We need a stem for our mid-price mountain bikes and for the spares shelf: the piece that holds the handlebar on the fork's steerer. Figure on 50,000 a year. It has to cost us no more than about 9 dollars, finished and complete. It's a safety part, because if it lets go the rider goes over the front. So ISO 4210 applies, fatigue test included. For your sums, take 1,600 N at the bar, pushing forward and down at 45 degrees. The bar mustn't turn in the stem below 80 N m, and the stem mustn't turn on the steerer below 50 N m.

The fit is fixed by the bikes. The steerer is the plain 1 1/8 inch threadless kind, 28.6 mm, and the forks are cut for 40 mm of stem between the spacers and the top cap. The cap pushes down on the stem to set the headset bearings, before the stem is locked. The bar is 31.8 mm over its middle 45 mm and gets thinner beyond that. Reach is 60 mm, measured along the stem between the two axes, and the angle is 7 degrees off square. Riders should be able to flip the stem to go up or down.

People will fit it at home with one ordinary hex key and no great force. They shouldn't have to strip grips and levers off the bar, and they should be able to see that the bar is centred. Keep it under 160 g, all in. It lives outdoors in rain, mud and sweat, and we want it black.

## Design

**What has to hold, and how hard**

There are three jobs: grip the bar against 80 N m, grip the steerer against 50 N m, and carry 1,600 N between them. Both grips depend on bolt pull, and that depends on what a rider does with a small key. About 71 N on the 70 mm arm of an ordinary 4 mm key gives 5 N m. On a dry M5 bolt that pulls 5 / (0.2 × 0.005) = 5,000 N. I use that pull throughout, with a friction of 0.15 between clamp and tube.

**Getting the bar in with its grips on**

A one-piece ring would be the stiffest bar clamp, but the bar would have to be threaded through it bare. The front of the clamp therefore comes off as a faceplate.

The slip torque sets the number of bolts. Each half of the clamp presses on the bar with the full bolt pull:

- Two M5 bolts hold 2 × 10,000 × 0.15 × 0.0159 = 48 N m.
- Three hold 72 N m.
- Four hold 95 N m, and only four can pass.

The four stand 25 mm apart across the stem and 40 mm apart in height, close to the bar so that the plate bends little. The price is thin metal: about 1.4 mm between a clearance hole and the bar seat, and 1.6 mm beside a thread.

The bar must stop the plate. If the joint faces met first, more torque would add no grip. Each seat therefore ends 1 mm short of a half circle, which leaves a 2 mm gap above and below. The clamp is 40 mm wide, inside the bar's 45 mm parallel middle. Seat edges have chamfers of at least 0.5 mm so that they don't notch the bar.

**Gripping the steerer without upsetting the headset**

The cap has to push the stem down freely before it is locked, so the collar is a plain sliding tube, 40 mm high with both ends square to its bore. A 3 mm slit at the back lets two pinch bolts close it.

Taking moments about the collar's front wall, two bolts press each half on the steerer with 10,000 × 33.9 / 15.4 = 22,000 N. That holds 2 × 22,000 × 0.15 × 0.0143 = 94 N m, less what it takes to bend the collar. One bolt would hold 47 N m and miss the target.

The collar is 35 mm across and sits 1 mm to the rear of its bore. Its wall is 2.2 mm in front and 4.2 mm at the back, where the lugs pull on it. The upper bolt enters from one side and the lower from the other, so a flipped stem still has its upper bolt on the same side.

**The extension between them**

A solid extension is simple, but the hollow saves about 48 g. Without it the stem would weigh over 190 g against a limit of 160 g.

The extension is an oval tube, 29 mm wide and 34 mm high, with a 2.5 mm wall. Compared with a 29 mm round tube of the same wall, it is about 1.7 times as stiff in the vertical plane for 16 % more metal. Even with the whole 1,600 N square to it at the full 60 mm, the bending stress is 96,000 N mm / 1,860 mm³ = 52 MPa.

The hollow is 24 mm wide and opens into the 40 mm cradle. That leaves a band of the cradle about 8 mm wide on each side to take the bolts' pull. It ends blind, about 2 mm short of the steerer bore. Fillets of 4 mm at the collar and 8 mm at the cradle spread the load into the clamps.

**Material and process at 50,000 a year**

Both pieces are aluminium 7075-T73, which yields at about 380 MPa. The cheaper 6061-T6 is only sure to 240 MPa, and tightening alone puts about 260 MPa into the corners of the faceplate. I considered four ways to make the body:

- *Welded tube and rings:* this alloy tends to crack as it is welded, and the joints are where the bending enters the clamps.
- *Die casting:* it is cheap, but pores start fatigue cracks.
- *Milling from solid:* a block of about 85 × 40 × 52.5 mm weighs 500 g, for a body of about 93 g.
- *Forging, then milling only what fits or opens:* the dies pay for themselves at this volume, and the cost aim settles it.

The body is forged lying on its side, with the parting through its middle plane and 3 degrees of draft. The hollow faces forward, across the direction in which the dies close, so it is milled from the front. The front also gives access for the joint faces, the saddles between the lugs and the four tapped holes. The steerer seat is bored from the collar's ends. The bar seat and pinch holes are cut from the sides.

The faceplate is forged flat with its window already in it. It is then stood on each side in turn, and half of its seat is bored each time. It must not be gripped by the lugs, because that springs the arch. Any step between the two halves falls at the window, so it can only lie on the two narrow bridges.

Both are tumbled after machining to blunt their edges, then get a thin coat of matt black paint, about 0.025 mm. The bar seats are bored to 31.85 mm so that they measure 31.8 mm when painted. The steerer seat stays bare at 28.6 H8.

**One bolt for six places**

All six bolts are the same bought part: M5 × 20, class 10.9, 4 mm hex, with a captive washer and a thread-lock patch. One part number and one key serve the cost and the rider. At 5,000 N the thread sees 5,000 / 14.2 = 352 MPa, against a yield of 940 MPa. The pinch bolts also bend as their lugs close, to an estimated 820 MPa in all. In proportion, 7.5 N m would take that to 1,230 MPa, over the 1,040 MPa at which this class may break, so their heads need seats that let them tilt, such as spherical washers, which aren't in the model yet. The joint is still to be tested.

Under the 8 mm washer the aluminium sees 5,000 / 26.5 = 189 MPa. Without the washer, the head's rounded rim would leave a face only about 7 mm across, at 5,000 / 14.7 = 340 MPa, and a third more pull from greased threads would take that to 453 MPa, which is over yield. The bar bolts engage 8.5 mm of thread and the pinch bolts 9 mm, both over 1.5 diameters.

**Seeing the bar's centre**

The faceplate is two curved straps joined above and below by thin bridges. The window between them, about 6.5 × 20 mm after draft, shows the middle of the bar. The plate is symmetric both ways, so it can't go on wrongly.

**Assembly**

1. Lay the faceplate on the body.
2. Run in its four bolts and leave them 3 mm backed out.
3. Run in the two pinch bolts, 1.5 mm backed out. An empty collar is never tightened.

The rider slides the collar on, clamps the bar with equal gaps, sets the headset with the cap, lines the stem up and tightens the pinch bolts in turn.

**Check against the brief**

| Target | Verdict |
| --- | --- |
| Steerer 28.6 mm, stack 40 mm, reach 60 mm, 7 degrees | Met |
| Bar 31.8 mm, within its 45 mm middle | Met once painted; clamp 40 mm wide |
| Can be flipped | Met |
| Cap can set the headset before the stem is locked | Met; the loose collar slides |
| Bar holds 80 N m | 95 N m by calculation, but not yet shown; below a friction of 0.126, or if the thread-lock patch takes over 0.8 N m of the 5 N m, it would miss and need grip paste, so both are to be measured and the grip is to be tested |
| Steerer holds 50 N m | Met by calculation, up to 94 N m; to be tested |
| 1,600 N at the bar | Extension met at 52 MPa, against a yield of 380 MPa; the plate reaches 289 MPa with its tightening stress, but 375 MPa with greased threads, so it must be thickened; the pinch lugs carry the load on top of 234 MPa, their share is to be worked out, and the whole is to be tested |
| ISO 4210 fatigue | To be tested before release |
| Under 160 g | Met, an estimated 145 to 150 g |
| One key, no great force, grips left on, centre visible | Met, with about 71 N on a 4 mm key |
| Rain, mud and sweat; black | Black met; coating life to be tested |
| 9 dollars | Not costed, so quotes at 50,000 a year are needed before release; forging, a single bolt type and a plate that needs no left or right serve it |

The weak spots are my own trade-offs:

- **Tightening stress.** I estimate a local peak of about 260 MPa in the corners of the plate's counterbores, and about 234 MPa in the pinch lugs. In 6061-T6 the plate could yield locally even at 5 N m; more torque, or greased threads, would yield the lugs too. A cracked plate drops the bar, so both pieces are 7075-T73. The forward part of the 1,600 N is 1,130 N; if the two lower bar bolts take it all, it adds 260 × 1,130 / 10,000 = 29 MPa to the plate. A third more pull from greased threads brings the plate to 260 × 1.33 = 346 MPa before any load, and to 375 MPa with it, too close to yield for an estimate. That metal costs more than 6061-T6, adds about 5 g and leans harder on the paint. At 7.5 N m, the half more that ISO 4210 asks, the plate's corners reach 260 × 1.5 = 390 MPa, just over yield. The plate therefore needs more than its 8.5 mm of metal under the heads, and all six joints must still be shown to survive it.
- **Thin edges.** The plate's counterbores run out through its slopes and leave edges under 1 mm. Left sharp, they could cut a rider's hand, so the tumbling before painting must round them to a radius of at least 0.2 mm.
- **Machining time.** The body needs five set-ups, and its hollow is cut from solid metal. A forge that can pierce from the front would save much of that.

design.py (build123d, millimetres) builds the pieces and their assembly, and ends with product, the parts list, where each made piece names the folder of its shop programs. Its other words: bodies: what moves as one, the first standing still; joints: a tree, each at 0 in the pose drawn; after: joints that move first; stops: copies that meet at the end of a range; order: each copy with the way it comes from, and how far; show: about six seconds of the product at work; stands: false if it is held, hung or bolted down; mounted: what a wall, door or bench holds; comes_out: pulls right out; part_of: the larger machine; yearly: how many are made in a year; spec: the ratings, loads, sizes and flows of such a product; tolerances: datums, sizes and fits that matter, by piece.

FILE: design.py
from math import cos, radians, tan

from build123d import *


# X runs along the extension from the steerer's axis, Y along the handlebar
LENGTH, RISE = 60, 7
STEERER_D = 28.6  # seat for a 1 1/8 inch threadless steerer
BAR_D = 31.8  # seat for a 31.8 oversize handlebar
PAINT = 0.025
SEAT_D = BAR_D + 2 * PAINT  # as bored: the seat is painted, and is then the bar's size
DRAFT, POCKET_DRAFT, EASE = 3, 5, 0.5

# Collar and pinch lugs, about the collar's middle; the wall is thicker at the back
COLLAR_D, COLLAR_H, COLLAR_UP, COLLAR_BACK, RIM_R = 35, 40, 1.5, 1, 1
SLIT, SLIT_EASE = 3, 0.75
PINCH_X, PINCH_Z, PINCH_R, PINCH_FLARE = -18.5, 10, 6.5, 25  # the lugs widen toward the collar
PINCH_HALF, PINCH_FLANK, PINCH_EDGE, PINCH_BLEND = 11, 25, 1.5, 2  # backs of the lugs
PINCH_SEAT = 8.5  # slit's middle to the floor under the head; the lower bolt comes from the far side

# Extension: an oval tube with an even wall; its narrow hollow leaves two bands of the cradle to carry the bolts' pull
TUBE_W, TUBE_H, TUBE_R, WALL = 29, 34, 12.5, 2.5
TUBE_JOIN, COLLAR_BLEND, CRADLE_BLEND = 28, 4, 8
HOLLOW_W, HOLLOW_H, HOLLOW_R = TUBE_W - 2 * WALL, TUBE_H - 2 * WALL, TUBE_R - WALL
HOLLOW_END, END_R = 18, 2  # blind end

# Bar clamp
GAP = 2  # between the joint faces with a bar in place
JOINT_X = LENGTH - GAP / 2
CLAMP_HALF, BOLT_Y, BOLT_Z, LUG_R, EDGE_R = 20, 12.5, 20, 6.25, 1.5
OUTER_FLANK, INNER_FLANK, SHOULDER_R, SADDLE_Z, SADDLE_R = 15, 35, 4, 18, 4.5
CRADLE_R, CRADLE_SLOPE, CRADLE_TAPER = 21, 30, 1
LUG_L = 16  # a hole this deep comes out at the back of a lug

# Faceplate, from its joint face
CROWN_X, CROWN_R, CROWN_IN, CROWN_OUT, BEVEL = 19, 36, 7, 14.5, 30
BRIDGE_Y, BRIDGE_Z, FRONT_HALF = 3.5, 15, 18
WINDOW_W, WINDOW_H, WINDOW_R = 7, 21, 3
WINDOW_EASE = 0.8  # on the bar's side
PLATE_SEAT = 8.5  # floor under the heads

# Bolts
THREAD, PITCH, BOLT_L, CLEAR_D = 5, 0.8, 20, 5.5
RECESS_D, RECESS_R = 10, 1  # DIN 974-1 counterbore for M5
HEAD_D, HEAD_TOP_D, HEAD_H, KEY, KEY_DEEP = 8, 7, 5.5, 4, 3.5
WASHER_T, WASHER_BORE, NECK_D = 1, 4.6, 4.4  # the rolled thread keeps the washer on the neck
PLATE_SLACK, PINCH_SLACK = 3, 1.5  # how far the bolts are backed out

LUG_TOP = BOLT_Z + LUG_R
COLLAR = Rot(0, RISE, 0) * Pos(0, 0, COLLAR_UP)
BOLTS = [(y, z) for z in (BOLT_Z, -BOLT_Z) for y in (-BOLT_Y, BOLT_Y)]
PINCH_SEATS = [COLLAR * Pos(PINCH_X, -s * PINCH_SEAT, s * PINCH_Z) * Rot(s * 90, 0, 0) for s in (1, -1)]
ON_BASE = (Align.CENTER, Align.CENTER, Align.MIN)


def slope(angle):
    return tan(radians(angle))


def clamp_outline(half, lug_r=LUG_R, saddle=SADDLE_Z):
    """The bar clamp from the front: four lugs, and a saddle between each pair or, without one, a drafted roof."""
    outer, inner = 90 - OUTER_FLANK, INNER_FLANK - 90 if saddle else DRAFT
    touch = [Vector(BOLT_Y, BOLT_Z) + Vector(0, lug_r).rotate(Axis.Z, -lean) for lean in (outer, inner)]
    with BuildSketch() as outline:
        with BuildLine():
            Line((0, 0), (half, 0))
            FilletPolyline((half, 0), (half, touch[0].Y - (half - touch[0].X) * slope(outer)), touch[0], radius=SHOULDER_R)
            RadiusArc(*touch, -lug_r)
            if saddle:
                foot = touch[1].X + (touch[1].Y - saddle) / slope(inner)
                FilletPolyline(touch[1], (foot, saddle), (0, saddle), radius=SADDLE_R)
                Line((0, saddle), (0, 0))
            else:
                Polyline(touch[1], (0, touch[1].Y + touch[1].X * slope(inner)), (0, 0))
        make_face()
        mirror(about=Plane.YZ)
        mirror(about=Plane.XZ)
    return outline.sketch


def collar(height=COLLAR_H):
    """The solid collar with its two pinch lugs and the rear half of the extension."""
    with BuildPart() as lug:
        with BuildSketch(Plane.XZ), Locations((PINCH_X, 0)):
            Circle(PINCH_R)
            touch = Vector(0, PINCH_R).rotate(Axis.Z, PINCH_FLARE)
            root = touch + Vector(2 * PINCH_R, 0).rotate(Axis.Z, PINCH_FLARE)
            Polygon((touch.X, -touch.Y), (root.X, -root.Y), root, touch, align=None)
        extrude(amount=COLLAR_D / 2)
        draft([f for f in lug.faces() if abs(f.normal_at().Y) < 0.1], Plane.XZ, DRAFT)
        split(bisect_by=Plane((PINCH_X, -PINCH_HALF, 0), z_dir=(slope(PINCH_FLANK), 1, 0)))
        fillet(lug.faces().sort_by(Axis.Y)[0].edges().sort_by(Axis.X)[:-1], PINCH_EDGE)
        mirror(about=Plane.XZ)
    with BuildPart() as part:
        with Locations(COLLAR * Pos(-COLLAR_BACK, 0, 0)):
            Cylinder(COLLAR_D / 2, 2 * COLLAR_H)
        with BuildSketch(Plane.YZ):
            RectangleRounded(TUBE_W, TUBE_H, TUBE_R)
        extrude(amount=TUBE_JOIN)
        fillet(part.edges(Select.NEW), COLLAR_BLEND)
        with Locations([COLLAR * Pos(0, 0, z) for z in (PINCH_Z, -PINCH_Z)]):
            add(lug)
        fillet(part.edges(Select.NEW), PINCH_BLEND)
        with Locations(COLLAR):
            Box(2 * LENGTH, 2 * LENGTH, height, mode=Mode.INTERSECT)
    return part.part


def cradle(front=JOINT_X):
    """The bar cradle as forged, with each pair of lugs still under one roof, and the front half of the extension."""
    nose, high, ahead = LENGTH - CRADLE_R / cos(radians(CRADLE_SLOPE)), LUG_TOP + 5, LENGTH + 3
    with BuildPart() as flanks:
        with BuildSketch(Plane.YZ.offset(TUBE_JOIN)):
            add(clamp_outline(CLAMP_HALF + 1, saddle=None))
        extrude(amount=ahead - TUBE_JOIN)
        for side in (-1, 1):
            split(bisect_by=Plane((JOINT_X, side * CLAMP_HALF, 0), z_dir=(slope(CRADLE_TAPER), -side, 0)))
        fillet(flanks.edges().filter_by(lambda e: abs(e.tangent_at().X) > 0.9 and abs(e.center().Y) > BOLT_Y + LUG_R), SHOULDER_R)
    with BuildPart() as part:
        with BuildSketch(Plane.XZ) as profile:
            heel = nose + high * slope(CRADLE_SLOPE)
            Polygon((nose, 0), (heel, -high), (ahead + 5, -high), (ahead + 5, high), (heel, high), align=None)
            fillet(profile.vertices().sort_by(Axis.X)[0], CRADLE_R)
        extrude(amount=CLAMP_HALF + 5)
        draft(part.faces().filter_by(Plane.XZ, reverse=True), Plane.XZ, DRAFT)
        mirror(about=Plane.XZ)
        with BuildSketch(Plane.YZ.offset(TUBE_JOIN)):
            RectangleRounded(TUBE_W, TUBE_H, TUBE_R)
        extrude(amount=LENGTH - TUBE_JOIN)
        fillet(part.edges(Select.NEW), CRADLE_BLEND)
        add(flanks, mode=Mode.INTERSECT)
        fillet(part.edges(Select.NEW).filter_by_position(Axis.X, TUBE_JOIN + 1, LENGTH), EDGE_R)
        split(bisect_by=Plane.YZ.offset(front), keep=Keep.BOTTOM)
    return part.part


def recess():
    """The room for a bolt's head, standing on its floor."""
    with BuildPart() as part:
        Cylinder(RECESS_D / 2, CROWN_X, align=ON_BASE)
        fillet(part.edges().sort_by(Axis.Z)[0], RECESS_R)
    return part.part


def make_body():
    with BuildPart() as body:
        add(collar())
        fillet(body.faces().filter_by(Plane(COLLAR)).edges(), RIM_R)
        add(cradle())
        with BuildSketch(Plane.YZ.offset(JOINT_X)):  # saddles; their rear edges are only tumbled
            Rectangle(2 * BOLT_Y + LUG_R, 3 * LUG_TOP)
            add(clamp_outline(CLAMP_HALF + 1), mode=Mode.SUBTRACT)
        extrude(amount=TUBE_JOIN - JOINT_X, mode=Mode.SUBTRACT)
        with Locations(COLLAR):  # steerer seat
            Cylinder(STEERER_D / 2, 2 * COLLAR_H, mode=Mode.SUBTRACT)
        chamfer(body.edges(Select.NEW), EASE)
        with Locations((LENGTH, 0, 0)):  # handlebar seat
            Cylinder(SEAT_D / 2, 3 * CLAMP_HALF, rotation=(90, 0, 90), mode=Mode.SUBTRACT)
        chamfer(body.edges(Select.NEW) + body.faces().group_by(Axis.X)[-1].edges(), EASE)
        with BuildSketch(Plane.YZ.offset(HOLLOW_END)):  # hollow
            RectangleRounded(HOLLOW_W, HOLLOW_H, HOLLOW_R)
        extrude(amount=LENGTH, mode=Mode.SUBTRACT)
        mouth, end = body.edges(Select.NEW), body.edges(Select.LAST).group_by(Axis.X)[0]
        chamfer(mouth, EASE)
        fillet(end, END_R)
        with BuildSketch(Plane.YZ.offset(JOINT_X)), Locations(BOLTS):  # tapped right through the lugs
            Circle(THREAD / 2)
        extrude(amount=-LUG_L, mode=Mode.SUBTRACT)
        with BuildSketch(Plane(COLLAR * Plane.YZ.location)):  # slit
            Rectangle(SLIT, COLLAR_H)
            with Locations((0, COLLAR_H / 2), (0, -COLLAR_H / 2)):
                RegularPolygon(SLIT / 2 + SLIT_EASE, 4)
        extrude(amount=-COLLAR_D, mode=Mode.SUBTRACT)
        with Locations(PINCH_SEATS):  # clear through one lug, tapped in the other
            add(recess(), mode=Mode.SUBTRACT)
            Cylinder(CLEAR_D / 2, 2 * PINCH_SEAT, mode=Mode.SUBTRACT)
            Cylinder(THREAD / 2, 2 * COLLAR_D, mode=Mode.SUBTRACT)
    return body.part


def plate_shape():
    """The solid faceplate: two crowned straps with bevelled flanks, and the lower band between them."""
    edge, axis_x = CLAMP_HALF + 2, CROWN_X - CROWN_R
    with BuildPart() as crown:
        with BuildSketch() as section:
            band = CROWN_X - (CROWN_IN - BRIDGE_Y) * slope(BEVEL)
            half = [(band, BRIDGE_Y), (CROWN_X, CROWN_IN), (CROWN_X, CROWN_OUT), (CROWN_X - (edge - CROWN_OUT) * slope(BEVEL), edge), (axis_x, edge)]
            Polygon(*half, *[(x, -y) for x, y in reversed(half)], align=None)
            fillet(section.vertices().filter_by_position(Axis.Y, -CLAMP_HALF, CLAMP_HALF), 2 * EDGE_R)
        revolve(section.sketch.rotate(Axis((axis_x, 0, 0), (0, 1, 0)), -90), Axis((axis_x, 0, 0), (0, 1, 0)), 180)
    with BuildPart() as part:
        deep = CROWN_X + 1
        with BuildSketch(Plane.YZ):
            add(clamp_outline(CLAMP_HALF))
        with BuildSketch(Plane.YZ.offset(deep)):
            add(clamp_outline(FRONT_HALF, LUG_R - deep * slope(DRAFT), BRIDGE_Z))
        loft(ruled=True)
        add(crown, mode=Mode.INTERSECT)
        fillet(part.edges(Select.NEW), EDGE_R)
    return part.part


def window():
    """The drafted opening between the straps."""
    with BuildPart() as part:
        with BuildSketch(Plane.YZ.offset(CROWN_X)):
            RectangleRounded(WINDOW_W, WINDOW_H, WINDOW_R)
        extrude(amount=-CROWN_X / 2, taper=POCKET_DRAFT)
    return part.part


def window_edges(plate):
    """Where the window meets the seat."""
    return plate.faces().filter_by(GeomType.CYLINDER).sort_by(SortBy.AREA)[-1].inner_wires().edges()


def make_faceplate():
    with BuildPart() as plate:
        add(plate_shape())
        with Locations((-GAP / 2, 0, 0)):  # handlebar seat
            Cylinder(SEAT_D / 2, 3 * CLAMP_HALF, rotation=(90, 0, 90), mode=Mode.SUBTRACT)
        chamfer(plate.edges(Select.NEW) + plate.faces().group_by(Axis.X)[0].edges(), EASE)
        add(window(), mode=Mode.SUBTRACT)
        chamfer(window_edges(plate), WINDOW_EASE)
        with BuildSketch(Plane.YZ), Locations(BOLTS):
            Circle(CLEAR_D / 2)
        extrude(amount=CROWN_X, mode=Mode.SUBTRACT)
        with Locations(Plane.YZ.offset(PLATE_SEAT)), Locations(BOLTS):
            add(recess(), mode=Mode.SUBTRACT)
    return plate.part


def make_bolt():
    with BuildPart() as bolt:
        Cone(HEAD_D / 2, HEAD_TOP_D / 2, HEAD_H, align=ON_BASE)
        fillet(bolt.edges().filter_by(GeomType.CIRCLE), EASE)
        with Locations((0, 0, -BOLT_L)):
            Cylinder(THREAD / 2, BOLT_L - WASHER_T - 0.1, align=ON_BASE)
            Cylinder(NECK_D / 2, BOLT_L, align=ON_BASE)
        chamfer(bolt.edges().sort_by(Axis.Z)[0], EASE)
        with BuildSketch(Plane.XY.offset(HEAD_H)):
            RegularPolygon(KEY / 2, 6, major_radius=False)
        extrude(amount=-KEY_DEEP, mode=Mode.SUBTRACT)
        with Locations((0, 0, HEAD_H - EASE)):
            Cone(KEY / 2, KEY / 2 + EASE, EASE, align=ON_BASE, mode=Mode.SUBTRACT)
    return bolt.part


def make_washer():
    with BuildPart() as washer:
        Cylinder(HEAD_D / 2, WASHER_T, align=ON_BASE)
        Hole(WASHER_BORE / 2)
    return washer.part


STEM = Pos(0, 0, LUG_TOP)
WASHERS = [STEM * Pos(JOINT_X + PLATE_SEAT + PLATE_SLACK, y, z) * Rot(0, 90, 0) for y, z in BOLTS]
WASHERS += [STEM * seat * Pos(0, 0, PINCH_SLACK) for seat in PINCH_SEATS]

if __name__ == "__main__":
    bolt, washer = make_bolt(), make_washer()
    assembly = Compound(children=[
        STEM * make_body(),  # Body-1
        STEM * Pos(JOINT_X, 0, 0) * make_faceplate(),  # Faceplate-1
        *[place * Pos(0, 0, WASHER_T) * bolt for place in WASHERS],  # Bolt
        *[place * washer for place in WASHERS],  # Washer
    ])

STEM_BOLT = f"taper-head socket screw M{THREAD}x{BOLT_L} with captive washer, class 10.9, black zinc, thread lock patch"
TURN = 360 / PITCH  # degrees of a bolt for each millimetre
BAR_BOLTS, PINCH_BOLTS = (1, 2, 3, 4), (5, 6)
ALL_BOLTS = BAR_BOLTS + PINCH_BOLTS
SLACK = {n: PLATE_SLACK if n in BAR_BOLTS else PINCH_SLACK for n in ALL_BOLTS}
PLATE_OFF = BAR_D + GAP  # the plate and its bolts come this far away to let a bar in
IN_THREAD = BOLT_L - WASHER_T - PLATE_SEAT - PLATE_SLACK  # what the plate's bolts engage while backed out
OUT = {n: IN_THREAD + PLATE_OFF if n in BAR_BOLTS else BOLT_L for n in ALL_BOLTS}
BOLTS_FREE, BOLTS_AWAY = ({f"tighten {n}": -mm * TURN for n in BAR_BOLTS} for mm in (IN_THREAD, IN_THREAD + PLATE_OFF))
OUTWARD = {n: Plane(place).z_dir for n, place in enumerate(WASHERS, 1)}
IN_STEERER_SEAT = (COLLAR * Pos(0, STEERER_D / 2, 0)).position
PUSH = Vector(1, 0, -1).normalized()  # the forward bending test pushes the bar ahead and down

product = {
    "name": "Threadless bicycle stem",
    "yearly": 50000,
    # The paint is matt, and the black on bolts and washers is zinc
    "pieces": {
        "Body": {"folder": "body", "material": "aluminium 7075-T73", "finish": "black paint"},
        "Faceplate": {"folder": "faceplate", "material": "aluminium 7075-T73", "finish": "black paint"},
        "Bolt": {"bought": STEM_BOLT, "material": "bolt steel 23MnB4", "finish": "blackened steel",
                 "threads": [{"male": True, "d": THREAD, "pitch": PITCH, "from": [0, 0, -WASHER_T], "to": [0, 0, -BOLT_L]}]},
        "Washer": {"bought": STEM_BOLT, "material": "steel C45", "finish": "blackened steel"},
    },
    "bodies": {"stem": ["Body-1"], "plate": ["Faceplate-1"], **{f"bolt {n}": [f"Bolt-{n}", f"Washer-{n}"] for n in ALL_BOLTS}},
    "joints": [
        {"name": "open", "type": "slide", "on": "stem", "moves": "plate", "at": [JOINT_X, 0, LUG_TOP], "axis": [1, 0, 0],
         "range": [0, PLATE_OFF], "after": BOLTS_AWAY, "comes_out": True},
        *[{"name": f"tighten {n}", "type": "screw", "on": "stem", "moves": f"bolt {n}", "at": WASHERS[n - 1].position, "axis": -OUTWARD[n], "pitch": PITCH,
           "range": [-OUT[n] * TURN, SLACK[n] * TURN], "comes_out": True} for n in ALL_BOLTS],
    ],
    "stops": [
        {"joint": "open", "at": 0, "between": ["Faceplate-1", "Body-1"]},
        *[{"joint": f"tighten {n}", "at": SLACK[n] * TURN, "between": [f"Washer-{n}", "Faceplate-1" if n in BAR_BOLTS else "Body-1"]} for n in ALL_BOLTS],
    ],
    "order": [
        {"put": ["Body-1"]},
        {"put": ["Faceplate-1"], "from": [1, 0, 0], "travel": 30},
        *[{"put": [f"Bolt-{n}", f"Washer-{n}"], "from": OUTWARD[n], "travel": 30} for n in ALL_BOLTS],
    ],
    "show": [
        {"move": BOLTS_FREE, "seconds": 1},
        {"move": {"open": PLATE_OFF, **BOLTS_AWAY}, "seconds": 1},
        {"move": {"open": GAP, **BOLTS_FREE}, "seconds": 1},
        *[{"move": {f"tighten {n}": (PLATE_SLACK - GAP) * TURN for n in pair}, "seconds": 1.2} for pair in ((1, 4), (2, 3))],
        {"move": {f"tighten {n}": PINCH_SLACK * TURN for n in PINCH_BOLTS}, "seconds": 1},
    ],
    "stands": False,
    "mounted": ["Body-1"],  # clamped on the fork's steerer
    "part_of": "bicycle",
    # The bar seats are sized before painting; the body's position keeps the bar square to the steerer
    "tolerances": {
        "Body": {"general": "ISO 2768-mK",
                 "datums": [[JOINT_X, 0, SADDLE_Z - 1], IN_STEERER_SEAT],
                 "features": [{"at": IN_STEERER_SEAT, "size": "H8", "ra": 1.6},
                              {"at": [LENGTH - SEAT_D / 2, CLAMP_HALF - 4, 0], "size": "H8", "position": 0.2, "ra": 1.6},
                              *[{"at": [JOINT_X - THREAD, y, z], "position": 0.2} for y, z in BOLTS]]},
        "Faceplate": {"general": "ISO 2768-mK",
                      "datums": [[0, 0, SADDLE_Z - 1], [(SEAT_D - GAP) / 2, BOLT_Y, 0]],
                      "features": [{"at": [(SEAT_D - GAP) / 2, BOLT_Y, 0], "size": "H8", "ra": 1.6},
                                   *[{"at": [PLATE_SEAT / 2, y, z], "position": 0.2} for y, z in BOLTS]]},
    },
    "spec": {"grams": 145, "use": "bicycle, outdoor", "loads": [
        {"on": "Body-1", "newtons": 1600, "way": PUSH, "at": [JOINT_X - 1, 0, LUG_TOP - SEAT_D / 2]},
        {"on": "Faceplate-1", "newtons": 1600, "way": PUSH, "at": Vector(JOINT_X - GAP / 2, 0, LUG_TOP) + PUSH * SEAT_D / 2},
        *[{"joint": f"tighten {n}", "newton_metres": 5} for n in ALL_BOLTS],
    ]},
}
